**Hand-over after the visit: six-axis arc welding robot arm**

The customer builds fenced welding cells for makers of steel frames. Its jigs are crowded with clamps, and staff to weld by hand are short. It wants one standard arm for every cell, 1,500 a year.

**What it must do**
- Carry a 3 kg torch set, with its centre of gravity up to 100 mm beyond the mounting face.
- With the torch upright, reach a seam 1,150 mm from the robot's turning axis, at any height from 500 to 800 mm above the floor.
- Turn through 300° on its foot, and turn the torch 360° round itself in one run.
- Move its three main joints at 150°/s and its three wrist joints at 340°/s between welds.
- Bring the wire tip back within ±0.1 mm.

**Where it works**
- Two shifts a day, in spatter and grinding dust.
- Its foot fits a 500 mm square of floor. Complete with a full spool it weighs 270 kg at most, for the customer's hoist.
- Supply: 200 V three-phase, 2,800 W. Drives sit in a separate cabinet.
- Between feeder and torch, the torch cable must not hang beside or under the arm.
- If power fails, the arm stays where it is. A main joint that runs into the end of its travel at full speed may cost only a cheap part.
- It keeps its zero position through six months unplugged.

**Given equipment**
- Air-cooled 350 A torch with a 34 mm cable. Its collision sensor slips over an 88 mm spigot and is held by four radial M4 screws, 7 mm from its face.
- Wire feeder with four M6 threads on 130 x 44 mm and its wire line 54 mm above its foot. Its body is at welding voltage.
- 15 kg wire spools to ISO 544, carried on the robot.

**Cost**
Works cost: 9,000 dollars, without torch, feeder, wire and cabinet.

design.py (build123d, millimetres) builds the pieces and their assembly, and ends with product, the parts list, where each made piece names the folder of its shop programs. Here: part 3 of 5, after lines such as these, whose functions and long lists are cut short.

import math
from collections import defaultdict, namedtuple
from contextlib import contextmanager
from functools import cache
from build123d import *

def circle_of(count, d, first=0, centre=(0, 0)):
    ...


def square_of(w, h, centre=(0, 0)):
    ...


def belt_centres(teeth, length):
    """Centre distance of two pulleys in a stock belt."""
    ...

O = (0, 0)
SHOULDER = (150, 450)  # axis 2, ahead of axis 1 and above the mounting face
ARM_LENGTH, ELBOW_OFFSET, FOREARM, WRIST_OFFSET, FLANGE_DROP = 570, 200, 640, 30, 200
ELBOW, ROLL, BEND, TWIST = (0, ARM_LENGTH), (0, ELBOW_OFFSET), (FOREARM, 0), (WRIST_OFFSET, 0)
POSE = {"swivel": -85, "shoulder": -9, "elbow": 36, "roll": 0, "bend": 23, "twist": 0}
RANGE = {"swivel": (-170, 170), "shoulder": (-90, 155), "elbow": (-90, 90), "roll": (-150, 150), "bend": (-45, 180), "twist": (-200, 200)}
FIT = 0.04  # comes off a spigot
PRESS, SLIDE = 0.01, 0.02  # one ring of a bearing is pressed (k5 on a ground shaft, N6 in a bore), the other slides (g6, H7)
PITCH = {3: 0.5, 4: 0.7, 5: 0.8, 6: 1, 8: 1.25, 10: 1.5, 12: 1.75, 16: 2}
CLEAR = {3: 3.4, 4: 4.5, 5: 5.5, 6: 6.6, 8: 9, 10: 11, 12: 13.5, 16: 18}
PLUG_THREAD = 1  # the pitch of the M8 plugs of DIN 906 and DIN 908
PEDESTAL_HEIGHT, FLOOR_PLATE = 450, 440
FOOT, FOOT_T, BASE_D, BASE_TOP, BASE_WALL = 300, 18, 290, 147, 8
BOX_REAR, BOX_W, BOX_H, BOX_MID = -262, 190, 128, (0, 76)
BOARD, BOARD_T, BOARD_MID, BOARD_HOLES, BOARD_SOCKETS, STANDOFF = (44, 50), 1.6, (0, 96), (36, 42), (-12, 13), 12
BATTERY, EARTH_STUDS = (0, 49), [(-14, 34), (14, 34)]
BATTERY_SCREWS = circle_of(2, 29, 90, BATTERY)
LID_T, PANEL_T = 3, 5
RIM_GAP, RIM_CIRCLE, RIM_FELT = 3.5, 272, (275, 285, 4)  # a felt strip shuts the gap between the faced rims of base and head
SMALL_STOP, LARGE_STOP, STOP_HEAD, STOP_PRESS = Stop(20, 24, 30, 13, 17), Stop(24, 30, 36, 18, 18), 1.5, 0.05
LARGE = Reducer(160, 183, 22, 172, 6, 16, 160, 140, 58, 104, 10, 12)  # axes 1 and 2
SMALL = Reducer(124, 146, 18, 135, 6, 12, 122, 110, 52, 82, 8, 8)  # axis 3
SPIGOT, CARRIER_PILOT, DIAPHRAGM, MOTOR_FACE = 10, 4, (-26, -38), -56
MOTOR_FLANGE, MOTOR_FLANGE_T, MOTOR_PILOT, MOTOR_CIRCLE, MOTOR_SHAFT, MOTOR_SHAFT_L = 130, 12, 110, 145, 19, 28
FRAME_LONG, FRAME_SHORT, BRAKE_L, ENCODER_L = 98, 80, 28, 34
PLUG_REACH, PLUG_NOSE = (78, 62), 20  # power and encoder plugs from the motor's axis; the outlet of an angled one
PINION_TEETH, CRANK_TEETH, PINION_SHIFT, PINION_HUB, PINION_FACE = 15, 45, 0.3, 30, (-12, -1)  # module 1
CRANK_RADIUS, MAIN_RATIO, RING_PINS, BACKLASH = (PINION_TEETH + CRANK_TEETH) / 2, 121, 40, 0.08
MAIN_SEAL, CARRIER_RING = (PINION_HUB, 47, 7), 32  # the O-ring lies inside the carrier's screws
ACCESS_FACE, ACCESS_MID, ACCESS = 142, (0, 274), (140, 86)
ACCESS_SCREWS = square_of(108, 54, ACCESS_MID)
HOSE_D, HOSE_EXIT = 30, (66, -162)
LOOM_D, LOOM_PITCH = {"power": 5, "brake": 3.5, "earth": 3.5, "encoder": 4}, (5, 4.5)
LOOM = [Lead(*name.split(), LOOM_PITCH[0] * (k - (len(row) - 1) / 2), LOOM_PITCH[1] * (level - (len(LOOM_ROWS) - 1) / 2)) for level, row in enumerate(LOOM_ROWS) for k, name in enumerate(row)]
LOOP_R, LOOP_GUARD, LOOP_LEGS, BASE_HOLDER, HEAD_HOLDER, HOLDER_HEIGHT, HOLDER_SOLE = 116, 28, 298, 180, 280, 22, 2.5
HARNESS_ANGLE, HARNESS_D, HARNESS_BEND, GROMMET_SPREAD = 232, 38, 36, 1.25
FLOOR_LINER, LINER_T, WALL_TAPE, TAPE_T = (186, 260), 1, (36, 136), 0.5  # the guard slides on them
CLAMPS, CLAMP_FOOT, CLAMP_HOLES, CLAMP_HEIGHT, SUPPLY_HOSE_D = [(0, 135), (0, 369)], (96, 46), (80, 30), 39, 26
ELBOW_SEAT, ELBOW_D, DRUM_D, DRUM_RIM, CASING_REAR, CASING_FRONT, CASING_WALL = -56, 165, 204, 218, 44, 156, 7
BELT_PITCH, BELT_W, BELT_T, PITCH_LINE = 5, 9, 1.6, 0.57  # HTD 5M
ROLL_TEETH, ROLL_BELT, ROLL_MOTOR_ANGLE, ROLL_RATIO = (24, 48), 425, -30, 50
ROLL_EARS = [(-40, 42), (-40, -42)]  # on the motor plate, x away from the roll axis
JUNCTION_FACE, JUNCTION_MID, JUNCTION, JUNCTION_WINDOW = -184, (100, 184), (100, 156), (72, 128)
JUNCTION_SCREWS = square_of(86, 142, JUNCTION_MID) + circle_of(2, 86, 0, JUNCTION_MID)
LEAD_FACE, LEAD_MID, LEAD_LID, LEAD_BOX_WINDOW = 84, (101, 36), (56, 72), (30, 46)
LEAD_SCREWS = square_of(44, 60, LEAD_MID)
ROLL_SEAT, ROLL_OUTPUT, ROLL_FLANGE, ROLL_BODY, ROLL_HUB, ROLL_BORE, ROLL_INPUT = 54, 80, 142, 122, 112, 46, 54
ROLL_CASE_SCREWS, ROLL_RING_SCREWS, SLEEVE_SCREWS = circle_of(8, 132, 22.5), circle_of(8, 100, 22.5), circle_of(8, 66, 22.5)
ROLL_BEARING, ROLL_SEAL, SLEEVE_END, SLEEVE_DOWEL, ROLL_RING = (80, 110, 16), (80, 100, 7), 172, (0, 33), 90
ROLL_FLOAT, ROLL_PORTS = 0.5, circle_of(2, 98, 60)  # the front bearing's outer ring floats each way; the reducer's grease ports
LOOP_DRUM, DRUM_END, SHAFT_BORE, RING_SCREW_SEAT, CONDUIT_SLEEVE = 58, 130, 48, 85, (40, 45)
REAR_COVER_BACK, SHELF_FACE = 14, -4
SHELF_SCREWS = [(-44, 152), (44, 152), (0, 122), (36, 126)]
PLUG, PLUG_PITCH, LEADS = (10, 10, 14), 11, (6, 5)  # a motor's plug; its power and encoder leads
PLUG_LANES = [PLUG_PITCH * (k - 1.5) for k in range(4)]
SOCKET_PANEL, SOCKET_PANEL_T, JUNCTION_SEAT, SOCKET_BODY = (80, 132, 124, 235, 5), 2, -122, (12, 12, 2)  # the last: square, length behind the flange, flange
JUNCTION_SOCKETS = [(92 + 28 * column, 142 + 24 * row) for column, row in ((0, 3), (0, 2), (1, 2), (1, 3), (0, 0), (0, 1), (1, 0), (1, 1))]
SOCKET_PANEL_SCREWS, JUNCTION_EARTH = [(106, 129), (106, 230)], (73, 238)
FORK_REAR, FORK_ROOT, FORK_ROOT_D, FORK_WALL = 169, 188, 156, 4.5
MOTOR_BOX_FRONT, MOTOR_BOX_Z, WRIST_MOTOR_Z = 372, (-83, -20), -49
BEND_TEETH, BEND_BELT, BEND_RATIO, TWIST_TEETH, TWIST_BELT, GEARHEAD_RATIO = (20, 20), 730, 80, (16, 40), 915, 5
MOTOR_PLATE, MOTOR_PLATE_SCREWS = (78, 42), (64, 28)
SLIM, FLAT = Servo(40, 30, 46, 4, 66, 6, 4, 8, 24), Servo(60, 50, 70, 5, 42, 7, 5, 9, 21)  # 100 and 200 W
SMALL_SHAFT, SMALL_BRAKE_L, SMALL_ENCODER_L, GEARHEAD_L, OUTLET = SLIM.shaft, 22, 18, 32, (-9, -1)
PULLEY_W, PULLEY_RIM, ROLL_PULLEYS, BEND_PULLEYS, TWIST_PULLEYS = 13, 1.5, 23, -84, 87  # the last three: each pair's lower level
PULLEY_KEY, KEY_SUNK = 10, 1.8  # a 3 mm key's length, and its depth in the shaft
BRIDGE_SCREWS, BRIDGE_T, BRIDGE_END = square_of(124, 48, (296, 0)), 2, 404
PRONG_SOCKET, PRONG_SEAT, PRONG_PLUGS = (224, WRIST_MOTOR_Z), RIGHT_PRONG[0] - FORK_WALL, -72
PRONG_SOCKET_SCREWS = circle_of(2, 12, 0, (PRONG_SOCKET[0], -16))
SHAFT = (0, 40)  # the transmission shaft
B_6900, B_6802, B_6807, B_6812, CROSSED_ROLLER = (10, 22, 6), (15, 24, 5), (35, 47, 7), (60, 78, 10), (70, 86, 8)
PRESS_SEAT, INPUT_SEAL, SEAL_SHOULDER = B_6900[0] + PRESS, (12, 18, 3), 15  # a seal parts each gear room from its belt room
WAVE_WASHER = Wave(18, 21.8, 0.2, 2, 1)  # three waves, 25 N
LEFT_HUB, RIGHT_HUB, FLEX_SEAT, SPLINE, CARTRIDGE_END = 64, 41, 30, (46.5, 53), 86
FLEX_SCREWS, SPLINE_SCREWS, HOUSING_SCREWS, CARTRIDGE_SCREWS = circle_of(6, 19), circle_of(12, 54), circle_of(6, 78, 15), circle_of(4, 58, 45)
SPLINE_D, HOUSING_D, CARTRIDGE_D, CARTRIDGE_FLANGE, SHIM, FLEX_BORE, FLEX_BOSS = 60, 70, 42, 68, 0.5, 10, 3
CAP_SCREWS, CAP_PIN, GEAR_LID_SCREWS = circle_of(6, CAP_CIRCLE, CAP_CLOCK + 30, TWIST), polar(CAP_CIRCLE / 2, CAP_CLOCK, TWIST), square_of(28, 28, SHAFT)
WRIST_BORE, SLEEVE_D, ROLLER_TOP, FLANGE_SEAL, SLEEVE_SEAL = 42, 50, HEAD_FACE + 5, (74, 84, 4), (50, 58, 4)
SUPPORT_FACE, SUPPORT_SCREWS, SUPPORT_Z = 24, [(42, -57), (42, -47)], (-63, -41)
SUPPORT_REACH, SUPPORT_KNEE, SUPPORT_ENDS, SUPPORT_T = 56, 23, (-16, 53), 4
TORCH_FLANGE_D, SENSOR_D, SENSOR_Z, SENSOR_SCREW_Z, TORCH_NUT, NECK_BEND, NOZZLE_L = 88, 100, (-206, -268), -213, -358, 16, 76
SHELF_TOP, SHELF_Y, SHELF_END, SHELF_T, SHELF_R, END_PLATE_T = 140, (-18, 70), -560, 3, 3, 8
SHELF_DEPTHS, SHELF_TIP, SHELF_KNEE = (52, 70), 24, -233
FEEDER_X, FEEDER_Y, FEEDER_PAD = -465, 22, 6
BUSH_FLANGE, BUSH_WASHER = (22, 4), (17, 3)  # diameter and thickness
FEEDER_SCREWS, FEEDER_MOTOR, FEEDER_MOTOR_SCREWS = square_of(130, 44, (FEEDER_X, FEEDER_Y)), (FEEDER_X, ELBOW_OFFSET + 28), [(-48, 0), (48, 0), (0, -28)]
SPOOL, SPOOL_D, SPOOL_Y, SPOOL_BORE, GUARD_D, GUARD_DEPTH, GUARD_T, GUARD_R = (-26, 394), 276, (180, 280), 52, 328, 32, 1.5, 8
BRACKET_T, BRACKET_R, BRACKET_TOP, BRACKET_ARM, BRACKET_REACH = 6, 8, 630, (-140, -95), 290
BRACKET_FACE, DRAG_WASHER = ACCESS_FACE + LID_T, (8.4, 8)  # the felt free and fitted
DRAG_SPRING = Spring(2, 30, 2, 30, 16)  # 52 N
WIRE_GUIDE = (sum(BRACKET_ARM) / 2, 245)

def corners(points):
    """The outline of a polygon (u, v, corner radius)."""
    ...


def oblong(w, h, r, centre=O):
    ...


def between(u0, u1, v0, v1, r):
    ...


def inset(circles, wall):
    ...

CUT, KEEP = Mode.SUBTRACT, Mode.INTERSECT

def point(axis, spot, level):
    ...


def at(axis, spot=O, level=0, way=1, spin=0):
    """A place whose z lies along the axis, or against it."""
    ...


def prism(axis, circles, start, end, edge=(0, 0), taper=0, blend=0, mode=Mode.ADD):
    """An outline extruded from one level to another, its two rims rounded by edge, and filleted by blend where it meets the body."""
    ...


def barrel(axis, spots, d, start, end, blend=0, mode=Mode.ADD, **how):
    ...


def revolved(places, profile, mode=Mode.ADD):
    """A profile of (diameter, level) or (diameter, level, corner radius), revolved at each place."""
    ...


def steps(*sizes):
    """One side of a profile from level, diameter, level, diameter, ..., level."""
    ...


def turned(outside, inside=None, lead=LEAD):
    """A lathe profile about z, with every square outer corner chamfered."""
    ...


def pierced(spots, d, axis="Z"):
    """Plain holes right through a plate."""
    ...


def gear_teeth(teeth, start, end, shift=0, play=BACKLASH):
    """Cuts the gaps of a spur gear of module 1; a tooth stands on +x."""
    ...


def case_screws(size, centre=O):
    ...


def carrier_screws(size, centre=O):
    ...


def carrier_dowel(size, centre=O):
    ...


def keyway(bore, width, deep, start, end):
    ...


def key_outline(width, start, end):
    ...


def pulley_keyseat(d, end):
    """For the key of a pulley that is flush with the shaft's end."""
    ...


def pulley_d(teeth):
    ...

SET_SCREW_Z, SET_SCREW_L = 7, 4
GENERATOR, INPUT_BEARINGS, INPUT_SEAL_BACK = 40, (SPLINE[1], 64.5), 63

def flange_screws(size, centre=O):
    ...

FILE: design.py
def make_battery_board():
    with BuildPart() as part:
        prism("Z", oblong(*BOARD, 0), 0, BOARD_T)
        pierced(square_of(*BOARD_HOLES), 3.2)
    return part.part


def make_access_plate():
    with BuildPart() as part:
        prism("Z", oblong(*ACCESS, 14, ACCESS_MID), 0, LID_T)
        pierced(ACCESS_SCREWS, CLEAR[8])
    return part.part


def make_junction_lid():
    with BuildPart() as part:
        prism("Z", oblong(*JUNCTION, 10, JUNCTION_MID), 0, LID_T)
        pierced(JUNCTION_SCREWS, CLEAR[4])
    return part.part


def make_lead_lid():
    with BuildPart() as part:
        prism("Z", oblong(*LEAD_LID, 6, LEAD_MID), 0, LID_T)
        pierced(LEAD_SCREWS, CLEAR[4])
    return part.part


def make_gear_lid():
    with BuildPart() as part:
        prism("Z", oblong(38, 38, 6, SHAFT), 0, LID_T)
        pierced(GEAR_LID_SCREWS, CLEAR[3])
        pierced([SHAFT], 5)  # tapped M5: grease inlet
    return part.part


def servo_screws(servo):
    return circle_of(4, servo.circle, 45)


def motor_plate(circles, servo, slots):
    """The motor slides with it to tension the belt"""
    with BuildPart() as part:
        prism("Z", circles, 0, servo.plate)
        pierced([O], servo.pilot + 0.3)
        pierced(servo_screws(servo), servo.screw)  # tapped
        with BuildSketch():
            with Locations(*slots):
                SlotOverall(CLEAR[4] + 3, CLEAR[4])
        extrude(amount=servo.plate, mode=CUT)
    return part.part


def make_wrist_motor_plate():
    return motor_plate(oblong(*MOTOR_PLATE, 6), SLIM, square_of(*MOTOR_PLATE_SCREWS))


def make_roll_motor_plate():
    return motor_plate([(24, 24, 7), (-24, 39, -8), (*ROLL_EARS[0], 7), (-41, 22, -6), (-41, -22, -6), (*ROLL_EARS[1], 7), (-24, -39, -8), (24, -24, 7)], FLAT, ROLL_EARS)


def make_fork_bridge():
    """Shuts the motor box's roof at the root, and spans its front edge, so that the conduit can't sag onto it"""
    half = [(FORK_ROOT + 0.3, 33, 0), (FORK_ROOT + 2.5, 33, 0), (FORK_ROOT + 3, 36.5, 0), (FORK_ROOT + 7, 40, 4), (BRIDGE_END, 40, 10)]
    with BuildPart() as part:
        prism("Z", corners(half + [(x, -y, r) for x, y, r in half[::-1]]), 0, BRIDGE_T)
        pierced(BRIDGE_SCREWS, CLEAR[4])
    return part.part


def make_conduit_sleeve():
    """Turns with the fork, and parts the conduit and its dust from the leads and their room"""
    return round_part(ROLL_OUTPUT, CONDUIT_SLEEVE[1], FORK_ROOT, bore=CONDUIT_SLEEVE[0])


def make_cable_support():
    """A strap on the left cheek: it stands out and reaches across in front of the conduit."""
    t, x, y = SUPPORT_T, SUPPORT_FACE, SUPPORT_KNEE
    with BuildPart() as part:
        prism("Z", corners([(x, SUPPORT_ENDS[1], 0), (x, y, 2 * t), (SUPPORT_REACH, y, t), (SUPPORT_REACH, SUPPORT_ENDS[0], 0), (SUPPORT_REACH + t, SUPPORT_ENDS[0], 0),
                            (SUPPORT_REACH + t, y + t, 2 * t), (x + t, y + t, t), (x + t, SUPPORT_ENDS[1], 0)]), *SUPPORT_Z)
        pierced(SUPPORT_SCREWS, CLEAR[4], "X")
    return part.part


def shelf_flank(depth):
    """The lower edge of a flange: (x, depth under the top)."""
    return [(SHELF_FACE - END_PLATE_T, depth), (SHELF_KNEE, depth), (SHELF_END, SHELF_TIP)]


def make_feeder_shelf():
    (right, left), t, top, r = SHELF_Y, SHELF_T, SHELF_TOP, SHELF_R
    lows = [top - depth for depth in SHELF_DEPTHS]
    with BuildPart() as part:
        prism("X", corners([(right, lows[0], 0), (right, top, r + t), (left, top, r + t), (left, lows[1], 0), (left - t, lows[1], 0), (left - t, top - t, r),
                            (right + t, top - t, r), (right + t, lows[0], 0)]), SHELF_END, SHELF_FACE - END_PLATE_T)
        for y, low in zip(SHELF_Y, lows):
            prism("Y", corners([(SHELF_KNEE, low, 0), (SHELF_END, top - SHELF_TIP, 0), (SHELF_END, low, 0)]), y - t, y + t, mode=CUT)
        pierced(FEEDER_SCREWS, CLEAR[8])  # for insulating bushes: the feeder is at welding voltage
    return part.part


def make_shelf_end_plate():
    with BuildPart() as part:
        prism("Z", between(-58, 76, 86, 166, 8), 0, END_PLATE_T)
        pierced(SHELF_SCREWS, CLEAR[8])
    return part.part


def make_feeder_insulator():
    with BuildPart() as part:
        prism("Z", oblong(160, 80, 6, (FEEDER_X, FEEDER_Y)), 0, FEEDER_PAD)
        pierced(FEEDER_SCREWS, CLEAR[8])  # the bushes reach through the shelf into it
    return part.part


def bracket_outline(top):
    return corners([(-74, 228, 10), (74, 228, 10), (74, 330, 40), (20, 490, 100), (BRACKET_ARM[1], 590, 10), (BRACKET_ARM[1], top, 0), (BRACKET_ARM[0], top, 0),
                    (BRACKET_ARM[0], 570, 20), (-74, 500, 40)])


def make_spool_bracket():
    y, t, r = BRACKET_FACE, BRACKET_T, BRACKET_R
    with BuildPart() as part:
        prism("Y", bracket_outline(BRACKET_TOP - 20), y, y + t)
        prism("X", corners([(y, BRACKET_TOP - 20, 0), (y, BRACKET_TOP, r + t), (BRACKET_REACH, BRACKET_TOP, 0), (BRACKET_REACH, BRACKET_TOP - t, 0), (y + t, BRACKET_TOP - t, r),
                            (y + t, BRACKET_TOP - 20, 0)]), *BRACKET_ARM)
        pierced(ACCESS_SCREWS, CLEAR[8], "Y")
        pierced([SPOOL], CLEAR[12], "Y")
        pierced([WIRE_GUIDE], 16)  # tapped M16
    return part.part


# ================================================================ bought parts
HEADS = {3: (5.5, 2.5), 4: (7, 3), 5: (8.5, 4), 6: (10, 5), 8: (13, 6), 10: (16, 8), 12: (18, 10), 16: (24, 14)}  # head and key size


def socket(size, top, deep):
    with BuildSketch(Plane.XY.offset(top), mode=Mode.PRIVATE) as key:
        RegularPolygon(size / 2, 6, major_radius=False)
    extrude(key.sketch, -deep, mode=CUT)


def solid_of(*sizes, bore=0, mode=Mode.ADD):
    revolved(Location(), [(bore, sizes[0]), *steps(*sizes), (bore, sizes[-1])], mode=mode)


def round_part(*sizes, bore=0):
    with BuildPart() as part:
        solid_of(*sizes, bore=bore)
    return part.part


def make_cap_screw(m, length):
    head, key = HEADS[m]
    with BuildPart() as part:
        turned(steps(-length, m, 0, head, m), lead=m / 10)
        socket(key, m, 0.55 * m)
    return part.part


def make_dowel(d, length):
    with BuildPart() as part:
        turned(steps(0, d, length), lead=d / 10)
    return part.part


def make_diamond_pin(d, play=0.1):
    """Its head is relieved along x, toward the spigot, so that it only clocks."""
    with BuildPart() as part:
        turned(steps(0, d + 2 * PRESS, d + 2, d - play, 2 * d + 2), lead=d / 10)
        with BuildSketch(Plane.XY.offset(d + 2)):
            Circle(d)
            Polygon((0.38 * d, 0), (0, 0.7 * d), (-0.38 * d, 0), (0, -0.7 * d), mode=CUT)
        extrude(amount=d, mode=CUT)
    return part.part


def make_grub(m, length):
    with BuildPart() as part:
        turned(steps(-length, m, 0), lead=m / 10)
        socket(m / 2, 0, m / 2)
    return part.part


def make_grease_plug(m, length, head):
    with BuildPart() as part:
        solid_of(-length, m, 0, head, 3)
        socket(m / 2, 3, m / 2)
    return part.part


def make_key(width, length):
    with BuildPart() as part:
        prism("X", key_outline(width, 0, length), 0, width)
    return part.part


def make_o_ring(bore):
    """A 2 mm cord."""
    with BuildPart() as part:
        Torus(bore / 2 + 1, 1)
    return part.part


def raceway(size, play, mode):
    """The ring that the balls or rollers fill"""
    bore, outside, width = size
    with Locations((0, 0, width / 2)):
        Torus((bore + outside) / 4, 0.14 * (outside - bore) + play, mode=mode)


def make_inner_ring(size):
    with BuildPart() as part:
        solid_of(0, size[0] + 0.32 * (size[1] - size[0]), size[2], bore=size[0])
        raceway(size, 0.1, CUT)
    return part.part


def make_outer_ring(size):
    """With balls and seals."""
    with BuildPart() as part:
        solid_of(0, size[1], size[2], bore=size[0] + 0.32 * (size[1] - size[0]) + 0.2)
        raceway(size, 0, Mode.ADD)
    return part.part


def make_lip_seal(size):
    d, outside, width = size
    with BuildPart() as part:
        revolved(Location(), [(d + 1, 0), (outside, 0), (outside, width), (outside - 2, width), (outside - 2, 1.2), (d + 3, 1.2), (d + 2, width - 1), (d, width - 1), (d, width - 1.5)])
    return part.part


def make_wave_washer():
    """Drawn a tenth into each face that it presses on."""
    size = WAVE_WASHER
    middle = (size.fitted - size.thick) / 2
    rims = [Edge.make_spline([(*spot, middle + (middle + 0.1) * math.cos(k * math.pi / 4)) for k, spot in enumerate(circle_of(24, d))], periodic=True, parameters=list(range(25))) for d in size[:2]]
    with BuildPart() as part:
        extrude(Face.make_surface_from_curves(*rims), size.thick, dir=(0, 0, 1))
    return part.part


def make_reducer_case(size):
    """The pin ring, with the main bearings and the output seal."""
    with BuildPart() as part:
        solid_of(-SPIGOT, size.spigot - 3.2, 2.4 - SPIGOT, size.spigot - FIT, 0, size.flange, size.thick, size.body, size.length - 6, bore=size.carrier + 0.2)
        solid_of(-SPIGOT, size.carrier + 4, -1, bore=2 * CRANK_RADIUS + CRANK_TEETH + 3)  # the main bearing's retaining lip
        pierced(case_screws(size), CLEAR[size.screw])
    return part.part


def make_reducer_carrier(size):
    """With the two lobed discs inside it."""
    with BuildPart() as part:
        solid_of(0, size.carrier - FIT, size.length, bore=26)
        solid_of(size.length - 1.6, CARRIER_RING + 4.8, size.length, bore=CARRIER_RING - 0.8, mode=CUT)
        barrel("Z", circle_of(2, 2 * CRANK_RADIUS), 16.2, 0, 42, mode=CUT)
        barrel("Z", carrier_screws(size), size.out_screw, size.length - 18, size.length, mode=CUT)
        barrel("Z", carrier_dowel(size), 6, size.length - 8, size.length, mode=CUT)
    return part.part


@cache
def make_reducer_crank():
    """An eccentric shaft with its first-stage gear."""
    with BuildPart() as part:
        solid_of(-11, CRANK_TEETH + 2 - 2 * PINION_SHIFT, -2, 16, 41.5)
        gear_teeth(CRANK_TEETH, -11, -2, -PINION_SHIFT)
    return part.part


def octagon(across_flats, cut):
    a, b = across_flats / 2, across_flats / 2 - cut
    return corners([(a, b, 3), (b, a, 3), (-b, a, 3), (-a, b, 3), (-a, -b, 3), (-b, -a, 3), (b, -a, 3), (a, -b, 3)])


@cache
def make_main_stator(frame):
    with BuildPart() as part:
        prism("Z", octagon(120, 16), -frame, -MOTOR_FLANGE_T)
        with BuildSketch(Plane.XY.offset(-frame + 6)):  # cooling ribs
            with PolarLocations(60, 4):
                with GridLocations(0, 11, 1, 7):
                    Rectangle(6, 5)
        extrude(amount=frame - MOTOR_FLANGE_T - 10, mode=CUT)
        prism("Z", octagon(MOTOR_FLANGE, 10), -MOTOR_FLANGE_T, 0)
        solid_of(0, MOTOR_PILOT - FIT, 6)
        solid_of(-frame, 15.1, -frame + 6, 73, -14, MOTOR_SHAFT + 0.1, 6, mode=CUT)
        pierced(circle_of(4, MOTOR_CIRCLE, 45), CLEAR[8])
        barrel("Z", circle_of(4, MOTOR_CIRCLE, 45), 22, -frame, -MOTOR_FLANGE_T, mode=CUT)
    return part.part


@cache
def make_main_rotor(frame):
    """With the short, tapped shaft that robot makers order."""
    with BuildPart() as part:
        solid_of(-frame - BRAKE_L - 12, 15, -frame + 7, 72, -15, MOTOR_SHAFT, MOTOR_SHAFT_L)
        prism("X", key_outline(6, 8, 24), MOTOR_SHAFT / 2 - 3.5, MOTOR_SHAFT, mode=CUT)
        barrel("Z", O, 5, MOTOR_SHAFT_L - 12, MOTOR_SHAFT_L, mode=CUT)
    return part.part


@cache
def make_main_brake(angled=False):
    """The rear shield, with the keyed plug for power and brake."""
    with BuildPart() as part:
        barrel("Z", O, 122, 0, -BRAKE_L, edge=(0, 4))
        prism("Y", oblong(30, 24, 3, (0, -BRAKE_L / 2)), -50, -66)
        barrel("Y", (0, -BRAKE_L / 2), 22, -66, -PLUG_REACH[0], edge=(0, 2))
        if angled:
            barrel("X", (9 - PLUG_REACH[0], -BRAKE_L / 2), 14, 0, PLUG_NOSE)
        pierced([O], 15.2)
    return part.part


@cache
def make_main_encoder(angled=False):
    with BuildPart() as part:
        prism("Z", octagon(80, 14), 0, -ENCODER_L, edge=(0, 2))
        barrel("Y", (0, -ENCODER_L / 2), 20, -36, -PLUG_REACH[1], edge=(0, 2))
        if angled:
            barrel("X", (9 - PLUG_REACH[1], -ENCODER_L / 2), 12, 0, PLUG_NOSE)
        barrel("Z", circle_of(4, 72, 45), 7, -ENCODER_L, -ENCODER_L + 3, mode=CUT)
        barrel("Z", O, 15.2, -14, 0, mode=CUT)
    return part.part


def corner_reliefs(servo, start, end):
    """Room for the flange's screws and their key."""
    for near, far in zip(servo_screws(servo), circle_of(4, 2 * servo.circle, 45)):
        prism("Z", [(*near, servo.screw + 0.5), (*far, servo.circle / 3)], start, end, mode=CUT)


def small_flange(servo):
    solid_of(0, servo.pilot, 2.5)
    pierced(servo_screws(servo), CLEAR[servo.screw])


def make_small_stator(servo, flanged=True):
    with BuildPart() as part:
        prism("Z", oblong(servo.square, servo.square, 3), -servo.frame, 0)
        corner_reliefs(servo, -servo.frame, -servo.flange * flanged)
        if flanged:
            small_flange(servo)
        solid_of(-servo.frame, SMALL_SHAFT + 0.1, -servo.frame + 4, servo.square / 2 + 3, -6, servo.shaft + 0.1, 3, mode=CUT)
    return part.part


def make_small_rotor(servo, geared=False):
    with BuildPart() as part:
        solid_of(-servo.frame - SMALL_BRAKE_L - 8, SMALL_SHAFT, -servo.frame + 5, servo.square / 2 + 2, -7, servo.shaft, 12 if geared else servo.reach)
        if not geared:
            pulley_keyseat(servo.shaft, servo.reach)
    return part.part


def outlet_spot(servo, encoder):
    return servo.square / 2 + 3.2, PLUG_LANES[1 + encoder]


def lead_outlet(servo, encoder):
    """Where the motor's own lead leaves it."""
    x, y = outlet_spot(servo, encoder)
    prism("Z", between(x - 8, x + 3, y - 3.5, y + 3.5, 1.5), *OUTLET)


@cache
def make_small_brake(servo):
    with BuildPart() as part:
        prism("Z", oblong(servo.square, servo.square, 3), -SMALL_BRAKE_L, 0)
        corner_reliefs(servo, -SMALL_BRAKE_L, 0)
        lead_outlet(servo, False)
        pierced([O], SMALL_SHAFT + 0.2)
    return part.part


@cache
def make_small_encoder(servo):
    with BuildPart() as part:
        barrel("Z", O, servo.square - 2, 0, -SMALL_ENCODER_L, edge=(0, 3))
        lead_outlet(servo, True)
        barrel("Z", O, SMALL_SHAFT + 0.2, -10, 0, mode=CUT)
    return part.part


def make_twist_gearbox_case():
    with BuildPart() as part:
        prism("Z", oblong(SLIM.square, SLIM.square, 3), -GEARHEAD_L, 0)
        corner_reliefs(SLIM, -GEARHEAD_L, -SLIM.flange)
        small_flange(SLIM)
        solid_of(-GEARHEAD_L, 32.4, -12, SMALL_SHAFT + 0.1, 3, mode=CUT)
    return part.part


def make_twist_gearbox_carrier():
    with BuildPart() as part:
        solid_of(-GEARHEAD_L + 2, 32, -12.5, SLIM.shaft, SLIM.reach)
        barrel("Z", O, SMALL_SHAFT + 0.4, -GEARHEAD_L, -GEARHEAD_L + 13, mode=CUT)
        pulley_keyseat(SLIM.shaft, SLIM.reach)
    return part.part


def make_roll_reducer_case():
    """Flexspline and crossed-roller bearing."""
    with BuildPart() as part:
        revolved(Location(), steps(CASING_REAR, ROLL_FLANGE, ROLL_SEAT, ROLL_BODY - FIT, ROLL_OUTPUT - 5) + steps(ROLL_OUTPUT - 5, ROLL_HUB + 0.2, 58, 82, 72, 80, 50, ROLL_INPUT + 0.2, CASING_REAR))
        pierced(ROLL_CASE_SCREWS, CLEAR[5])
        pierced(ROLL_PORTS, 5)
    return part.part


def make_roll_reducer_output():
    """The circular spline."""
    with BuildPart() as part:
        revolved(Location(), steps(58.5, ROLL_HUB - FIT, ROLL_OUTPUT) + steps(ROLL_OUTPUT, ROLL_INPUT + 0.2, 73, 82.4, 58.5))
        barrel("Z", ROLL_RING_SCREWS, 5, ROLL_OUTPUT - 12, ROLL_OUTPUT, mode=CUT)
    return part.part


def make_roll_wave_generator():
    with BuildPart() as part:
        solid_of(ROLL_PULLEYS, ROLL_INPUT - FIT, 60, 79.6, 71, ROLL_INPUT - FIT, ROLL_OUTPUT - 1, bore=ROLL_BORE)
        pulley_keyseat(ROLL_INPUT, ROLL_PULLEYS + PULLEY_W)
    return part.part


def make_bend_circular_spline():
    with BuildPart() as part:
        solid_of(SPLINE[0], SPLINE_D - FIT, SPLINE[1], bore=44.4)
        pierced(SPLINE_SCREWS, 3.5)
    return part.part


def make_bend_flexspline():
    with BuildPart() as part:
        revolved(Location(), steps(FLEX_SEAT, 28, FLEX_SEAT + 1, 44, SPLINE[1] - 0.5) + steps(SPLINE[1] - 0.5, 42.4, FLEX_SEAT + FLEX_BOSS, FLEX_BORE, FLEX_SEAT))
        pierced(FLEX_SCREWS, CLEAR[5])
    return part.part


def make_bend_wave_generator():
    with BuildPart() as part:
        solid_of(GENERATOR, 18, SPLINE[0], 42, SPLINE[1] - 0.5, 13, INPUT_BEARINGS[0], bore=SMALL_SHAFT)
        keyway(SMALL_SHAFT, 2, 1, GENERATOR, INPUT_BEARINGS[0])
    return part.part


def make_belt(teeth, length):
    """From the motor's pulley at the origin along +x; its teeth lie in the grooves and are left out"""
    wheels = [(0, 0, pulley_d(teeth[0]) / 2), (belt_centres(teeth, length), 0, pulley_d(teeth[1]) / 2)]
    with BuildPart() as part:
        prism("Z", inset(wheels, -BELT_T), -BELT_W / 2, BELT_W / 2)
        prism("Z", wheels, -BELT_W, BELT_W, mode=CUT)
    return part.part


def make_base_socket(size):
    """With its two latch levers, and the grip frame that relieves its wires."""
    half, (w, h), frame = size.length / 2, size.cutout, size.entry[0] / 2 + 3
    with BuildPart() as part:
        prism("Z", oblong(43, size.length + 20, 4), 0, 4)
        prism("Z", oblong(43, size.length, 4), 4, 28)
        prism("Z", oblong(w - 1, h - 1, 3), -14, 0)
        prism("X", corners([(2 - h / 2, -14, 0), (2 - h / 2, -38, 2), (18, -38, 0), (18, -32, 0), (5 - h / 2, -32, 0), (5 - h / 2, -14, 0)]), -frame, frame)
        prism("Z", oblong(*size.entry, 2), -40, -30, mode=CUT)
        prism("Z", oblong(30, h - 4, 3), 14, 28, mode=CUT)
        pierced(flange_screws(size), CLEAR[4])
        for end in (1, -1):
            for side in (1, -1):
                prism("X", corners([(end * (half - 20), 12, 4), (end * (half + 22), 36, 3), (end * (half - 20), 42, 4)]), side * 23, side * 25)
                barrel("X", (end * (half - 14), 22), 6, side * 21, side * 28)
            barrel("X", (end * (half + 12), 34), 5, -24, 24)
    return part.part


def make_base_plug(size):
    with BuildPart() as part:
        prism("Z", oblong(43, size.length, 5), 28, 72, edge=(0, 4))
        prism("Z", oblong(30, size.cutout[1] - 4, 3), 14, 28)
        barrel("X", circle_of(2, size.length - 45, 0, (0, 36)), 5, -27, 27)  # pegs for the levers
        barrel("Z", O, 34, 72, 88, edge=(0, 3))
    return part.part


def make_motor_plug():
    """Its nose has a cut corner as its key, and its side a latch."""
    with BuildPart() as part:
        prism("Z", oblong(*PLUG[:2], 1), 0, PLUG[2])
        plug_nose()
        prism("Z", between(-2, 2, 4, PLUG[1] / 2 + 1.5, 0.5), 1, 9)
    return part.part


def plug_nose(places=(Location(),), mode=Mode.ADD):
    with BuildPart(mode=Mode.PRIVATE) as nose:
        prism("Z", corners([(-4, -4, 0), (4, -4, 0), (4, 2, 0), (2, 4, 0), (-4, 4, 0)]), -8, 0)
    with Locations(*places):
        add(nose.part, mode=mode)


# Where the plugs sit: in the prong from the top down; in the junction box with their latches toward the free lane between the columns
PRONG_WAYS = [at("X", (PRONG_PLUGS, WRIST_MOTOR_Z - lane), PRONG_SOCKET[0] + 7, spin=90) for lane in PLUG_LANES]
JUNCTION_WAYS = [at("Y", spot, JUNCTION_SEAT - SOCKET_PANEL_T - 3, -1, spin=math.copysign(90, spot[0] - SOCKET_PANEL_SCREWS[0][0])) for spot in JUNCTION_SOCKETS]


def make_prong_socket():
    """Its four inserts unclip, and pass through the roll shaft's groove on their leads"""
    x, z = PRONG_SOCKET
    with BuildPart() as part:
        prism("Y", oblong(14, 4 * PLUG_PITCH, 1, PRONG_SOCKET), PRONG_SEAT, PRONG_PLUGS - 6)
        prism("Y", between(x - 11, x + 11, z + 16, PRONG_SOCKET_SCREWS[0][1] + 5, 3), PRONG_SEAT, PRONG_SEAT - 4)
        pierced(PRONG_SOCKET_SCREWS, CLEAR[4], "Y")
        plug_nose(PRONG_WAYS, CUT)
    return part.part


def make_junction_socket():
    """Its flange lies behind the panel, and two barbs snap out in front of it"""
    (side, length, flange), seat = SOCKET_BODY, -SOCKET_PANEL_T - 3
    with BuildPart() as part:
        prism("Z", oblong(side, side, 1), seat - flange - length, 0)
        prism("Z", oblong(side + 2, side + 2, 1), seat - flange, seat)
        prism("Y", corners([(-side / 2 - 0.4, -3, 0), (side / 2 + 0.4, -3, 0), (side / 2 - 0.1, 0, 0), (0.1 - side / 2, 0, 0)]), -2, 2)
        plug_nose(mode=CUT)
    return part.part


def make_cable_tie():
    """Holds the leads to the drum where their loop ends"""
    round_both = [(0, 0, LOOP_DRUM / 2), (-7, -32, 3), (4, -32, 3)]
    with BuildPart() as part:
        prism("Z", inset(round_both, -1), 0, 3.6)
        prism("Z", round_both, 0, 3.6, mode=CUT)
    return part.part


def make_insulating_bush():
    """Its sleeve reaches through the shelf into the pad; its flange lies in plain pressure between the shelf and a thick steel washer"""
    return round_part(-BUSH_FLANGE[1], BUSH_FLANGE[0], 0, 8.5, SHELF_T + FEEDER_PAD - 0.5, bore=6.3)


def make_insulating_cap():
    """Stretched over the washer, it shrouds the live screw"""
    with BuildPart() as part:
        barrel("Z", O, BUSH_WASHER[0] + 4, 0, -12, edge=(0, 2))
        solid_of(-10, BUSH_WASHER[0] - 0.4, 0, mode=CUT)
    return part.part


def make_buffer(stop):
    return round_part(0, stop.d, stop.high - STOP_HEAD, bore=stop.core - 0.3)


def make_earth_lug():
    with BuildPart() as part:
        prism("Z", [(0, 0, 4), (-8, 0, 2)], 0, 1)
        barrel("X", (0, 2.4), 4.6, -7, -14)
        pierced([O], 4.3)
    return part.part


def make_grommet(hole, wall, bore, collar):
    """Its lip snaps behind the wall, whatever the cast hole's size."""
    with BuildPart() as part:
        revolved(Location(), [(bore, -wall - 3), (hole - 1, -wall - 3), (hole + 2, -wall - 1), (hole + 2, -wall), *steps(-wall, hole + 0.2, 0, 1.25 * hole, collar), (bore, collar)])
    return part.part


def make_lead_grommet():
    with BuildPart() as part:
        add(make_grommet(22, 8, 0, 3))
        pierced([(-4, 0)], 8)
        pierced([(4, 0)], 6)
    return part.part

def make_harness_grommet():
    """Grips each lead of the loom where its loop ends at the head; it is slit along each row"""
    with BuildPart() as part:
        solid_of(-13, HARNESS_D + 1.6, -11, HARNESS_D + 0.4, 0, HARNESS_D + 3, 2)
        for lead in LOOM:
            pierced([(GROMMET_SPREAD * lead.outward, -GROMMET_SPREAD * lead.inward)], LOOM_D[lead.kind])
    return part.part


def make_guard_holder():
    """It is screwed down open; its lid then latches over the spring guard"""
    with BuildPart() as part:
        barrel("Z", O, 22, 0, 12)
        barrel("Y", (0, HOLDER_HEIGHT), LOOP_GUARD + 5, -11.5, 11.5, edge=(1, 1))
        barrel("Y", (0, HOLDER_HEIGHT), LOOP_GUARD + 0.5, -20, 20, mode=CUT)
        solid_of(0, CLEAR[5], HOLDER_SOLE, 9.5, 2 * HOLDER_HEIGHT, mode=CUT)
    return part.part


def make_wall_tape():
    """On the harness room's wall, from one side of the connector box round to the other"""
    inside = BASE_D - 2 * BASE_WALL
    with BuildPart() as part:
        solid_of(WALL_TAPE[0], inside, WALL_TAPE[1], bore=inside - 2 * TAPE_T)
        prism("Z", between(-BASE_D, 0, -BOX_W / 2, BOX_W / 2, 0), *WALL_TAPE, mode=CUT)
    return part.part


def make_encoder_battery():
    """One AA lithium cell in a holder with two ears."""
    with BuildPart() as part:
        prism("Z", oblong(14, 38, 3), 0, 3)
        prism("Z", oblong(52, 17, 2), 0, 17, edge=(0, 1.5))
        pierced([(y - BATTERY[0], z - BATTERY[1]) for y, z in BATTERY_SCREWS], CLEAR[4])
    return part.part


def make_hose_clamp():
    with BuildPart() as part:
        prism("Z", oblong(*CLAMP_FOOT, 4), 0, 4)
        prism("Y", between(-20, 20, 2, CLAMP_HEIGHT - 14, 2), -14, 14)
        barrel("Y", (0, CLAMP_HEIGHT), 48, -16, 16, edge=(3, 3))
        prism("Y", oblong(62, 12, 3, (0, CLAMP_HEIGHT)), -9, 9)
        barrel("Y", (0, CLAMP_HEIGHT), SUPPLY_HOSE_D + 1, -20, 20, mode=CUT)
        pierced(square_of(*CLAMP_HOLES), CLEAR[5])
    return part.part


def make_shock_sensor():
    top, bottom = SENSOR_Z
    with BuildPart() as part:
        barrel("Z", O, SENSOR_D, top, bottom, edge=(1, 2))
        solid_of(-250, WRIST_BORE, SENSOR_SCREW_Z - 6, TORCH_FLANGE_D, top, mode=CUT)
        solid_of(top - 14, SENSOR_D, top - 12.5, bore=SENSOR_D - 2, mode=CUT)  # seam of its mounting ring
        for axis in "XY":
            pierced([(0, SENSOR_SCREW_Z)], CLEAR[4], axis)
            for way in (1, -1):
                barrel(axis, [(0, SENSOR_SCREW_Z), (0, bottom + 10)], 8, way * SENSOR_D / 2, way * (TORCH_FLANGE_D / 2 + 2.5), mode=CUT)
        with PolarLocations(SENSOR_D / 2, 4, 45), Locations(*[at("X", (0, bottom + rise)) for rise in (12, 24)]):
            Cylinder(2, 6, mode=CUT)
    return part.part


def make_torch_holder():
    top = SENSOR_Z[1]
    with BuildPart() as part:
        revolved(Location(), [(0, top), (88, top), (88, top - 12, 3), (80, top - 14), (78, top - 36, 5), (52, top - 44), (50, top - 54, 2), (36, top - 56), (36, TORCH_NUT + 10, 3), (26, TORCH_NUT), (0, TORCH_NUT)])
    return part.part


def neck_path():
    with BuildLine(Plane.XZ, mode=Mode.PRIVATE) as path:
        straight = Line((0, TORCH_NUT), (0, TORCH_NUT - 62))
        bend = JernArc(straight @ 1, straight % 1, 150, -NECK_BEND)
        Line(bend @ 1, bend @ 1 + (bend % 1) * 22)
    return Wire(path.line.edges())


def make_torch_neck():
    with BuildPart() as part:
        with BuildSketch(Plane.XY.offset(TORCH_NUT)):
            Circle(10)
            Circle(3, mode=CUT)
        sweep(path=neck_path())
    return part.part


def make_gas_nozzle():
    with BuildPart() as part:
        revolved(Location(), [(8, 0), (23, 0), (23, 16), (21, 17), (21, 52), (16, NOZZLE_L), (13, NOZZLE_L), (17, 52), (17, 10), (8, 10)])
    return part.part


def make_contact_tip():
    with BuildPart() as part:
        revolved(Location(), [(1.4, 0), (8, 0), (8, NOZZLE_L - 10), (5, NOZZLE_L - 2), (1.4, NOZZLE_L - 2)])
        solid_of(0, 5, 24, mode=CUT)
        pierced([(0, 18)], 2.5, "X")  # lets the gas into the nozzle
    return part.part


def make_feeder_body():
    """Drive plate with its foot, pressure arm, wire inlet, the socket for the conduit, and the block with gas valve and terminals."""
    x, foot, z = FEEDER_X, SHELF_TOP + FEEDER_PAD, ELBOW_OFFSET
    with BuildPart() as part:
        prism("Z", oblong(156, 76, 6, (x, FEEDER_Y)), foot, foot + 12)
        prism("Y", between(x - 72, x + 72, foot + 6, z + 52, 10), -20, -8)
        prism("X", oblong(40, 44, 5, ROLL), x + 50, x + 86)
        prism("X", oblong(34, 36, 5, ROLL), x - 80, x - 50)
        prism("X", between(-64, -14, z + 4, z + 40, 4), x + 70, x + 85)
        barrel("X", ROLL, 14, x - 112, x - 80)
        prism("Y", between(x - 62, x + 62, z + 36, z + 50, 4), -10, 12)
        barrel("Y", square_of(50, 35, (x, z)), 34, -8, 14, edge=(0, 2))  # drive rolls
        barrel("Y", square_of(50, 35, (x, z)), 12, 14, 22)
        barrel("Z", (x + 60, 0), 8, z + 20, z + 70)
        barrel("Z", (x + 60, 0), 28, z + 66, z + 112, edge=(3, 3))
        barrel("X", ROLL, 16, x + 66, x + 86, mode=CUT)
        barrel("Z", FEEDER_SCREWS, 6, foot, foot + 12, mode=CUT)
        pierced([(x + u, FEEDER_MOTOR[1] + v) for u, v in FEEDER_MOTOR_SCREWS], CLEAR[5], "Y")
    return part.part


def make_feeder_motor():
    with BuildPart() as part:
        barrel("Z", O, 136, 0, 58, edge=(0, 6))
        barrel("Z", O, 64, 58, 72, edge=(0, 4))
        barrel("Z", FEEDER_MOTOR_SCREWS, 5, 0, 12, mode=CUT)
    return part.part


def make_conduit_plug():
    with BuildPart() as part:
        revolved(Location(), [(0, -18), (16, -18), (16, 0), (54, 0, 2), (54, 36, 3), (48, 40), (46, 170), (50, 172, 1), (50, 192, 3), (40, 198), (40, 214, 1), (0, 214)])
    return part.part


def make_spool():
    width = SPOOL_Y[1] - SPOOL_Y[0]
    with BuildPart() as part:
        solid_of(0, SPOOL_D, 6, 150, width - 6, SPOOL_D, width, bore=SPOOL_BORE)
        solid_of(width - 3, SPOOL_D - 10, width, bore=140, mode=CUT)
        solid_of(6, 128, width, bore=SPOOL_BORE + 14, mode=CUT)
        with BuildSketch(Plane.XY.offset(width)):
            with PolarLocations(101, 24):
                Rectangle(68, 3)
        extrude(amount=-3)
        with BuildSketch(Plane.XY.offset(6)):
            with PolarLocations(48, 6):
                Rectangle(34, 4)
        extrude(amount=width - 12)
    return part.part


def make_spool_knob():
    with BuildPart() as part:
        solid_of(-20, 12, 0, 34, 3, 22, 6, 40, 20)
        barrel("Z", circle_of(6, 46), 12, 6, 20, mode=CUT)
    return part.part


# ================================================================ the list of pieces
PAINT, RED, BLACK = "#bcc2bf paint", "#7c2c25 paint", "#17181c paint"
PIECES = {}


def made(material, finish, *names, **more):
    for name in names:
        PIECES[name] = {"folder": name.lower().replace(" ", "_"), "material": material, "finish": finish, **more}


def bought(name, what, grams, material, finish, **more):
    PIECES[name] = {"bought": what, "grams": grams, "material": material, "finish": finish, **more}


def threads(m, spots, start, end, male=False, axis="Z", fine=None):
    return [{"male": male, "d": m, "pitch": fine or PITCH[m], "from": [*point(axis, spot, start)], "to": [*point(axis, spot, end)]} for spot in spots]


made("mild steel S235", RED, "Pedestal foot", "Pedestal flange", "Pedestal web")
made("mild steel S235", "#868c8c paint", "Pedestal top")
made("cast iron", PAINT, "Base")
made("aluminium A356", PAINT, "Turning head", "Head cover", "Lower arm", "Elbow casing", "Rear cover", "Fork", "Left prong cover", "Right prong cover", "Wrist body")  # the foundry treats them to T6
made("ductile iron", "blackened steel", "Roll shaft")
made("mild steel S235", PAINT, "Connector plate", "Access plate", "Spool bracket")
made("aluminium 5052-H32", PAINT, "Junction lid", "Lead lid", "Gear lid", "Cable support", "Fork bridge")
made("mild steel S235", "zinc steel", "Roll motor plate", "Wrist motor plate", "Feeder shelf", "Shelf end plate", "Keyed washer", "Socket panel")
made("aluminium 6061-T6", PAINT, "Bearing retainer", "Wrist cap")
made("aluminium 6061-T6", "aluminium", "Roll motor pulley", "Roll pulley", "Bend pulley", "Twist motor pulley", "Twist pulley", "Swivel adapter", "Input cap", "Torch flange", "Spool spindle")
made("case-hardening steel 16MnCr5", "steel", "Input pinion", "Bevel gear", "Transmission shaft", "Ring gear")
made("steel C45", "steel", "Bend housing", "Bevel cartridge")
made("alloy steel 42CrMo4", "steel", "Bend input shaft", "Bevel shaft")
made("steel C45", "nickel", "Output flange")
made("structural steel S355", "blackened steel", "Small stop", "Large stop")
made("aluminium 6063-T6", "aluminium", "Conduit sleeve")
made("acetal (POM)", "black plastic", "Guide tube", "Feeder insulator")
made("aluminium 3003-H14", "aluminium", "Spool guard")
made("FR4", "green", "Battery board")
made("rubber NBR", "black rubber", "Connector gasket", "Junction gasket", "Lead gasket")
made("PET", "white plastic", "Floor liner")

for tag, size, rating, grams in (("Large", LARGE, "size 60, 600 N m", (2600, 5900)), ("Small", SMALL, "size 25, 245 N m", (1200, 2800))):
    unit = f"cycloidal reducer {MAIN_RATIO}:1 {rating}, with angular contact main bearings"
    bought(f"{tag} reducer case", unit, grams[0], "steel", PAINT)
    bought(f"{tag} reducer carrier", unit, grams[1], "steel", "steel", threads=threads(size.out_screw, carrier_screws(size), size.length, size.length - 18))
    bought(f"{tag} reducer crank gear", unit, 180, "steel", "steel")
MAIN_MOTORS = {"Swivel": (FRAME_SHORT, "500 W 3.2 N m", 4.4), "Shoulder": (FRAME_LONG, "1200 W 7.6 N m", 12.7), "Elbow": (FRAME_SHORT, "500 W 3.2 N m", 4.4)}
for tag, (frame, rating, hold) in MAIN_MOTORS.items():
    unit = f"AC servo motor 200 V {rating}, 130 flange, with absolute encoder and 24 V brake {hold} N m"
    bought(f"{tag} motor stator", unit, 45 * frame, "aluminium", BLACK)
    bought(f"{tag} motor rotor", unit, 20 * frame, "steel", "steel", threads=threads(5, [O], MOTOR_SHAFT_L, MOTOR_SHAFT_L - 12))
    bought(f"{tag} motor brake", unit, 1500, "steel", BLACK)
    bought(f"{tag} motor encoder", unit, 300, "aluminium", BLACK)
for tag, servo, rating, hold, extra in (("Roll", FLAT, "200 W 0.64 N m", 0.8, ""), ("Bend", SLIM, "100 W 0.32 N m", 0.4, ""),
                                        ("Twist", SLIM, "100 W 0.32 N m", 0.4, f", on a planetary gearbox {GEARHEAD_RATIO}:1 with 3 arcmin of backlash")):
    unit = f"AC servo motor 200 V {rating}, {servo.square} flange, with absolute encoder and 24 V brake {hold} N m{extra}"
    bought(f"{tag} motor stator", unit, 8 * servo.square, "aluminium", BLACK)
    bought(f"{tag} motor rotor", unit, 150, "steel", "steel")
    bought(f"{tag} motor brake", unit, 200, "steel", BLACK)
    bought(f"{tag} motor encoder", unit, 40, "aluminium", BLACK)
bought("Twist gearbox case", unit, 160, "steel", "steel")
bought("Twist gearbox carrier", unit, 100, "steel", "steel")
unit = f"hollow strain wave reducer size 32, {ROLL_RATIO}:1, with crossed roller bearing"
bought("Roll flexspline unit", unit, 1000, "steel", "steel", threads=threads(5, ROLL_PORTS, CASING_REAR, CASING_REAR + 8))
bought("Roll circular spline", unit, 650, "steel", "steel", threads=threads(5, ROLL_RING_SCREWS, ROLL_OUTPUT, ROLL_OUTPUT - 12))
bought("Roll wave generator", unit, 400, "steel", "steel")
for name, grams in (("circular spline", 55), ("flexspline", 35), ("wave generator", 60)):
    bought(f"Bend {name}", f"strain wave component set size 17, {BEND_RATIO}:1", grams, "steel", "steel")
BEARINGS = {"6900": (B_6900, 10), "6802": (B_6802, 7), "6807": (B_6807, 28), "6812": (B_6812, 104), "6916": (ROLL_BEARING, 380), "RA7008": (CROSSED_ROLLER, 100)}
for tag, (size, grams) in BEARINGS.items():
    unit = f"sealed {'crossed roller' if size == CROSSED_ROLLER else 'ball'} bearing {tag}{' C3' * (size == B_6900)}, {size[0]}x{size[1]}x{size[2]}"
    bought(f"Bearing {tag} inner ring", unit, 0.35 * grams, "steel", "steel")
    bought(f"Bearing {tag} outer ring", unit, 0.65 * grams, "steel", "steel")
for name, size, grams in (("Motor shaft seal", MAIN_SEAL, 10), ("Roll seal", ROLL_SEAL, 25), ("Flange seal", FLANGE_SEAL, 6), ("Sleeve seal", SLEEVE_SEAL, 4), ("Input seal", INPUT_SEAL, 1)):  # the flange's is made to order
    bought(name, "lip seal {}x{}x{} NBR".format(*size), grams, "rubber NBR", "black rubber")
for name, length in (("Roll belt", ROLL_BELT), ("Bend belt", BEND_BELT), ("Twist belt", TWIST_BELT)):
    bought(name, f"toothed belt HTD 5M, {length} long, {BELT_W} wide", round(length / 30), "rubber CR", "black rubber")
for bore in (CARRIER_RING, SMALL.spigot - 4, LARGE.spigot - 4):
    PIECES[f"O-ring {bore}x2"] = {"bought": f"ORING {bore}x2", "material": "rubber NBR"}
bought("Diamond pin", "diamond locating pin 6x14, hardened", 3, "steel", "steel")
bought("Flange pin", "diamond locating pin 4x10, hardened", 1, "steel", "steel")
bought("Foot pin", "diamond locating pin 12x26, hardened", 20, "steel", "steel")
for size in ("6x14", "12x24"):
    PIECES[f"Dowel {size}"] = {"bought": f"ISO2338 {size}"}
for width, length in ((6, 16), (2, 10), (3, 8), (3, PULLEY_KEY)):
    bought(f"Key {width}x{length}", f"parallel key DIN 6885 A {width}x{width}x{length}", round(width ** 2 * length / 135, 1), "steel", "steel")
PIECES.update({"Set screw": {"bought": f"ISO4026 M4x{SET_SCREW_L}"}, "Foot washer": {"bought": "ISO7089 M16"}, "Plate washer": {"bought": "ISO7089 M4"}, "Bracket washer": {"bought": "ISO7089 M8"},
               "Standoff": {"bought": f"STANDOFF M3x{STANDOFF}"}})
bought("Gear washer", "large washer ISO 7093 4.3x12x1", 1, "steel", "steel")
bought("Grease plug", "screw plug DIN 908 M8x1 with sealing ring", 6, "steel", "zinc steel", threads=threads(8, [O], 0, -8, True, fine=PLUG_THREAD))
bought("Inlet plug", "socket pipe plug DIN 906 M8x1", 2, "steel", "zinc steel", threads=threads(8, [O], 0, -8, True, fine=PLUG_THREAD))
bought("Wrist grease plug", "socket screw plug M5 with sealing ring", 1.5, "steel", "zinc steel", threads=threads(5, [O], 0, -4, True))
bought("Generator washer", "mudguard washer 3.2x12x1", 1, "steel", "steel")
bought("Sealing washer", "copper sealing washer DIN 7603 5x9x1", 0.4, "copper", "copper")
bought("Bearing shim", f"shim ring 35x38.5x{SHIM}, picked at assembly for the wrist's end play", 1, "steel", "steel")
bought("Cartridge shim", f"shim ring DIN 988 42x52x{SHIM}, picked at assembly for the mitre gears' backlash", 3, "steel", "steel")
bought("Wave washer", "wave spring washer {}x{}x{}, free height {}".format(*WAVE_WASHER), 0.2, "spring steel", "steel", flexible=True)
bought("Mesh shim", f"shim ring 10x14x{SHIM}, picked by depth gauge before the gear is pressed on", 0.3, "steel", "steel")
bought("Insulating bush", "flanged insulating bush for an M6 screw, glass-epoxy G-10", 3, "FR4", "#b9b36a plastic")
bought("Bush washer", "thick washer DIN 7349 6.4x{}x{}".format(*BUSH_WASHER), 5, "steel", "zinc steel")
bought("Insulating cap", f"rubber end cap {BUSH_WASHER[0]}", 2, "rubber NBR", "black rubber")
bought("Earth lug", "toothed ring terminal M4, 2.5 mm2", 1, "copper", "tin")
for name, stop, grams in (("Small buffer", SMALL_STOP, 6), ("Large buffer", LARGE_STOP, 11)):
    bought(name, f"polyurethane buffer sleeve {stop.core}x{stop.d}x{stop.high - STOP_HEAD}, 95 Shore A, stretched on", grams, "TPU", PAINT)  # painted over with the castings
bought("Harness grommet", f"slit rubber grommet {HARNESS_D} for {len(LOOM)} cables", 12, "rubber NBR", "black rubber")
bought("Guard holder", f"conduit holder with latching lid, for spring guard {LOOP_GUARD}", 9, "PA6", "black plastic")
bought("Wall tape", f"self-adhesive slide tape {WALL_TAPE[1] - WALL_TAPE[0]} x {TAPE_T}, cut to length", 45, "PET", "white plastic", flexible=True)
bought("Rim felt", f"self-adhesive oiled felt strip 5 x {RIM_FELT[2]}, cut to length", 6, "felt", "grey felt")
bought("Hose sleeve", f"slit rubber sleeve with collar for hose {HOSE_D}", 12, "rubber NBR", "black rubber")
bought("Hose cushion", f"slit rubber clamp insert for hose {HOSE_D}", 15, "rubber NBR", "black rubber")
bought("Grommet", "slit rubber grommet 22 for two cables", 5, "rubber NBR", "black rubber")
bought("Hose grommet", f"slit rubber sleeve grommet for hose {HOSE_D}", 18, "rubber NBR", "black rubber")
bought("Blanking plug", "rubber blanking plug 14", 2, "rubber NBR", "black rubber")
for tag, unit, grams in (("Power", "keyed heavy-duty connector size 16B, 40 poles and earth, socket and latched plug, 500 V 16 A", 250),
                         ("Encoder", "keyed heavy-duty connector size 10B, 42 poles and earth, socket and latched plug, 250 V 10 A", 200)):
    bought(f"{tag} socket", unit, grams, "aluminium", "#8d9296 paint")
    bought(f"{tag} plug", unit, grams, "aluminium", "#8d9296 paint")
bought("Junction socket", "coded 6-pole crimp socket that snaps into a panel, 600 V 13 A", 4, "PBT-GF30 V0", "black plastic")
bought("Prong socket", "holder with four coded 6-pole sockets, 600 V 13 A", 20, "PBT-GF30 V0", "black plastic")
bought("Motor plug", "keyed and latched 6-pole crimp plug, coded to its socket, 600 V 13 A", 3, "PBT-GF30 V0", "black plastic")
bought("Cable tie", "cable tie 3.6 x 250", 1, "PA6", "black plastic", flexible=True)
bought("Air coupling", "quick coupling plug for air hose 8", 14, "brass", "brass")
bought("Encoder battery", "lithium battery 3.6 V 2.6 Ah in a holder, with lead and keyed plug", 26, "PP", "black plastic")
bought("Hose clamp", f"hose clamp {SUPPLY_HOSE_D} on a foot", 70, "PA6", "black plastic")
unit = "MIG robot torch 350 A with shock sensor 24 V"
bought("Shock sensor", unit, 900, "aluminium", "nickel")
bought("Torch holder", unit, 450, "PA6-GF30", "black plastic")
bought("Torch neck", unit, 250, "copper", "black rubber")
bought("Gas nozzle", unit, 80, "brass", "#6e6550 paint")
bought("Contact tip", unit, 25, "copper", "copper")
bought("Feeder body", "four-roll wire drive plate with gas valve 24 V", 2400, "aluminium", "aluminium", threads=threads(6, FEEDER_SCREWS, SHELF_TOP + FEEDER_PAD, SHELF_TOP + FEEDER_PAD + 12) + threads(16, [ROLL], FEEDER_X + 86, FEEDER_X + 66, axis="X"))
bought("Feeder motor", "geared disc motor for wire feed, 24 V 100 W", 1900, "steel", BLACK, threads=threads(5, FEEDER_MOTOR_SCREWS, 0, 12))
bought("Conduit plug", "torch conduit plug with bend guard, 350 A", 450, "PA6", "#2c3036 plastic", threads=threads(16, [O], 0, -18, True))
bought("Spool", "welding wire spool 15 kg", 700, "PS", "#e6e2cc plastic")
bought("Welding wire", "welding wire spool 15 kg", 15000, "steel", "copper")
bought("Guard spacer", "spacer washer 13x60x10", 210, "steel", "zinc steel")
bought("Drag washer", f"felt washer 52x70x{DRAG_WASHER[0]}", 5, "felt", "grey felt")
bought("Drag spring", "compression spring, wire {0}, {1} across, {2} active coils, ground ends, free length {3}".format(*DRAG_SPRING), 9, "spring steel", "zinc steel")
bought("Spool knob", "star knob with steel collar and M12 stud", 60, "PA6", "black plastic", threads=threads(12, [O], 0, -20, True))
bought("Wire guide", "insulating wire inlet guide M16 with ceramic eye", 18, "PA6-GF30", "black plastic", threads=threads(16, [O], 0, -14, True))


# ================================================================ where each copy stands, in the order of assembly
BASE = Pos(0, 0, PEDESTAL_HEIGHT) * Rot(0, 0, -90)
HEAD = BASE * Rot(0, 0, POSE["swivel"])
ARM = HEAD * Pos(SHOULDER[0], 0, SHOULDER[1]) * Rot(0, POSE["shoulder"], 0)
CASING = ARM * Pos(0, 0, ARM_LENGTH) * Rot(0, POSE["elbow"], 0)
FORK = CASING * Pos(0, 0, ELBOW_OFFSET) * Rot(POSE["roll"], 0, 0)
WRIST = FORK * Pos(FOREARM, 0, 0) * Rot(0, -POSE["bend"], 0)
FLANGE = WRIST * Pos(WRIST_OFFSET, 0, 0) * Rot(0, 0, POSE["twist"])
LINKS = {"base": BASE, "head": HEAD, "lower arm": ARM, "casing": CASING, "fork": FORK, "wrist": WRIST, "flange": FLANGE}
PLACES, BODIES, JOINS, JOINTS, COUPLES, BENCHES = defaultdict(list), {link: [] for link in LINKS}, [], [], [], [[]]


def spot_in(place, *p):
    return [round(v, 4) for v in (place * Pos(*p)).position]


def way_in(place, *d):
    return [round(v, 7) for v in (place * Pos(*d)).position - place.position]


def copy(name, body, place):
    PLACES[name].append(place)
    BODIES.setdefault(body, []).append(f"{name}-{len(PLACES[name])}")
    return BODIES[body][-1]


def step(names, place=None, travel=0, **how):
    """The copies come along the z of that place, from travel away."""
    BENCHES[-1].append({"put": names, **({"from": way_in(place, 0, 0, math.copysign(1, travel)), "travel": abs(travel)} if travel else {}), **how})
    return names


def put(name, body, place, travel=0, **how):
    return step([copy(name, body, place)], place, travel, **how)[0]


def put_all(name, body, place, spots, level, travel):
    return step([copy(name, body, place * Pos(*spot, level)) for spot in spots], place, travel)


def screws(m, length, body, place, axis, spots, level, way, **how):
    """Cap screws whose heads bear on that level and look that way. All are set with thread lock, which is not listed as a join"""
    PIECES[f"Cap screw M{m}x{length}"] = {"bought": f"ISO4762 M{m}x{length}", "finish": "blackened steel" if m == 16 else "zinc steel"}
    places = [place * at(axis, spot, level, way) for spot in spots]
    return step([copy(f"Cap screw M{m}x{length}", body, p) for p in places], places[0], **(how or {"travel": length + 2}))


def join(a, b, how="press"):
    JOINS.append([a, b, how])
    return a


def bearing(tag, inner_body, outer_body, place, travel):
    return step([copy(f"Bearing {tag} inner ring", inner_body, place), copy(f"Bearing {tag} outer ring", outer_body, place)], place, travel)


@contextmanager
def bench(name, place=None, travel=0, **how):
    """What is built aside, and then put on as one."""
    BENCHES.append([])
    yield
    group = {"group": name, "steps": BENCHES.pop()}
    BENCHES[-1].append(group)
    step(["@" + name], place, travel, **how)


def hinge(name, on, moves, place, **more):
    if name in RANGE:
        more["range"] = [end - POSE[name] for end in RANGE[name]]
    JOINTS.append({"name": name, "type": "hinge", "on": on, "moves": moves, "at": spot_in(place, 0, 0, 0), "axis": way_in(place, 0, 0, 1), **more})


def couple(follows, drive, between_copies, **how):
    COUPLES.append({"follows": follows, "drive": drive, "between": between_copies, **how})


def fit_pulley(name, body, place, travel, bore=SMALL_SHAFT):
    floor = bore / 2 - KEY_SUNK
    step([copy("Key 3x10", body, place * Pos(floor, 0, (PULLEY_W - PULLEY_KEY) / 2))], place * at("X"), 6)
    wheel = put(name, body, place, travel)
    put("Set screw", body, place * at("X", (0, SET_SCREW_Z), floor + 3 + SET_SCREW_L), 8)
    return wheel


def fit_stops(stop, housing, body, place, spots):
    tag = "Large" if stop == LARGE_STOP else "Small"
    for k, spot in enumerate(spots):
        with bench(f"{body} stop {k + 1}", place, stop.sunk + 5):
            pin = put(f"{tag} stop", body, place * Pos(*spot))
            join(put(f"{tag} buffer", body, place * Pos(*spot), -stop.sunk - stop.high), pin)
        join(pin, housing)


def fit_plugs(holders, body, ways):
    for plug, holder in zip(step([copy("Motor plug", body, LINKS[body] * way) for way in ways], LINKS[body] * ways[0], 10), holders):
        join(plug, holder)  # the latch isn't drawn engaged


def fit_earth_lug(body, place, length=8):
    """On bare metal; its lead leaves along -x."""
    put("Earth lug", body, place, 10)
    screws(4, length, body, place, "Z", [O], 1, 1)


def fit_guard_holder(body, place):
    put("Guard holder", body, place, 30)
    screws(5, 12, body, place, "Z", [O], HOLDER_SOLE, 1, travel=60)


def plug_inlet(body, spot, top, floor):
    way = 1 if top > floor else -1
    put("Inlet plug", body, LINKS[body] * at("X", spot, top - way * 0.5, way), 10)


def fit_reducer(joint, size, housing, body, seat, out_body, out_seat):
    """Seal, O-rings, cycloidal reducer and dowel. seat and out_seat are the reducer's place on its two links."""
    tag = "Large" if size == LARGE else "Small"
    join(put("Motor shaft seal", body, seat * Pos(0, 0, DIAPHRAGM[0] - MAIN_SEAL[2]), 50), housing)
    put(f"O-ring {size.spigot - 4}x2", body, seat * Pos(0, 0, 1.2 - SPIGOT), 30)
    cranks = {f"{joint} crank {k + 1}": out_seat * Pos(*spot) for k, spot in enumerate(circle_of(2, 2 * CRANK_RADIUS))}
    gears = [copy(f"{tag} reducer crank gear", name, place) for name, place in cranks.items()]
    with bench(f"{joint} reducer with pin", seat, 60):  # the carrier is clamped on an anvil that reaches between the crank gears, so the bearings take no press force
        case, carrier = step([copy(f"{tag} reducer case", body, seat), copy(f"{tag} reducer carrier", out_body, out_seat), *gears])[:2]
        join(put("Diamond pin", out_body, out_seat * Pos(*carrier_dowel(size), size.length - 8), 16), carrier)
    screws(size.screw, {"swivel": 50, "shoulder": 35, "elbow": 30}[joint], body, seat, "Z", case_screws(size), size.thick, 1)
    put(f"O-ring {CARRIER_RING}x2", out_body, out_seat * Pos(0, 0, size.length - 0.8), 10)
    for (name, place), gear in zip(cranks.items(), gears):
        hinge(name, out_body, name, place)
        turns, ratio = (carrier, RING_PINS) if joint == "shoulder" else (case, -RING_PINS)
        couple(name, joint, [gear, turns], ratio=ratio, unit=True)
    return gears[0]


def close_carrier(size, body, seat, level):
    screws(size.out_screw, 30, body, seat, "Z", carrier_screws(size), level, 1)
    put("Grease plug", body, seat * Pos(0, 0, level), 12)
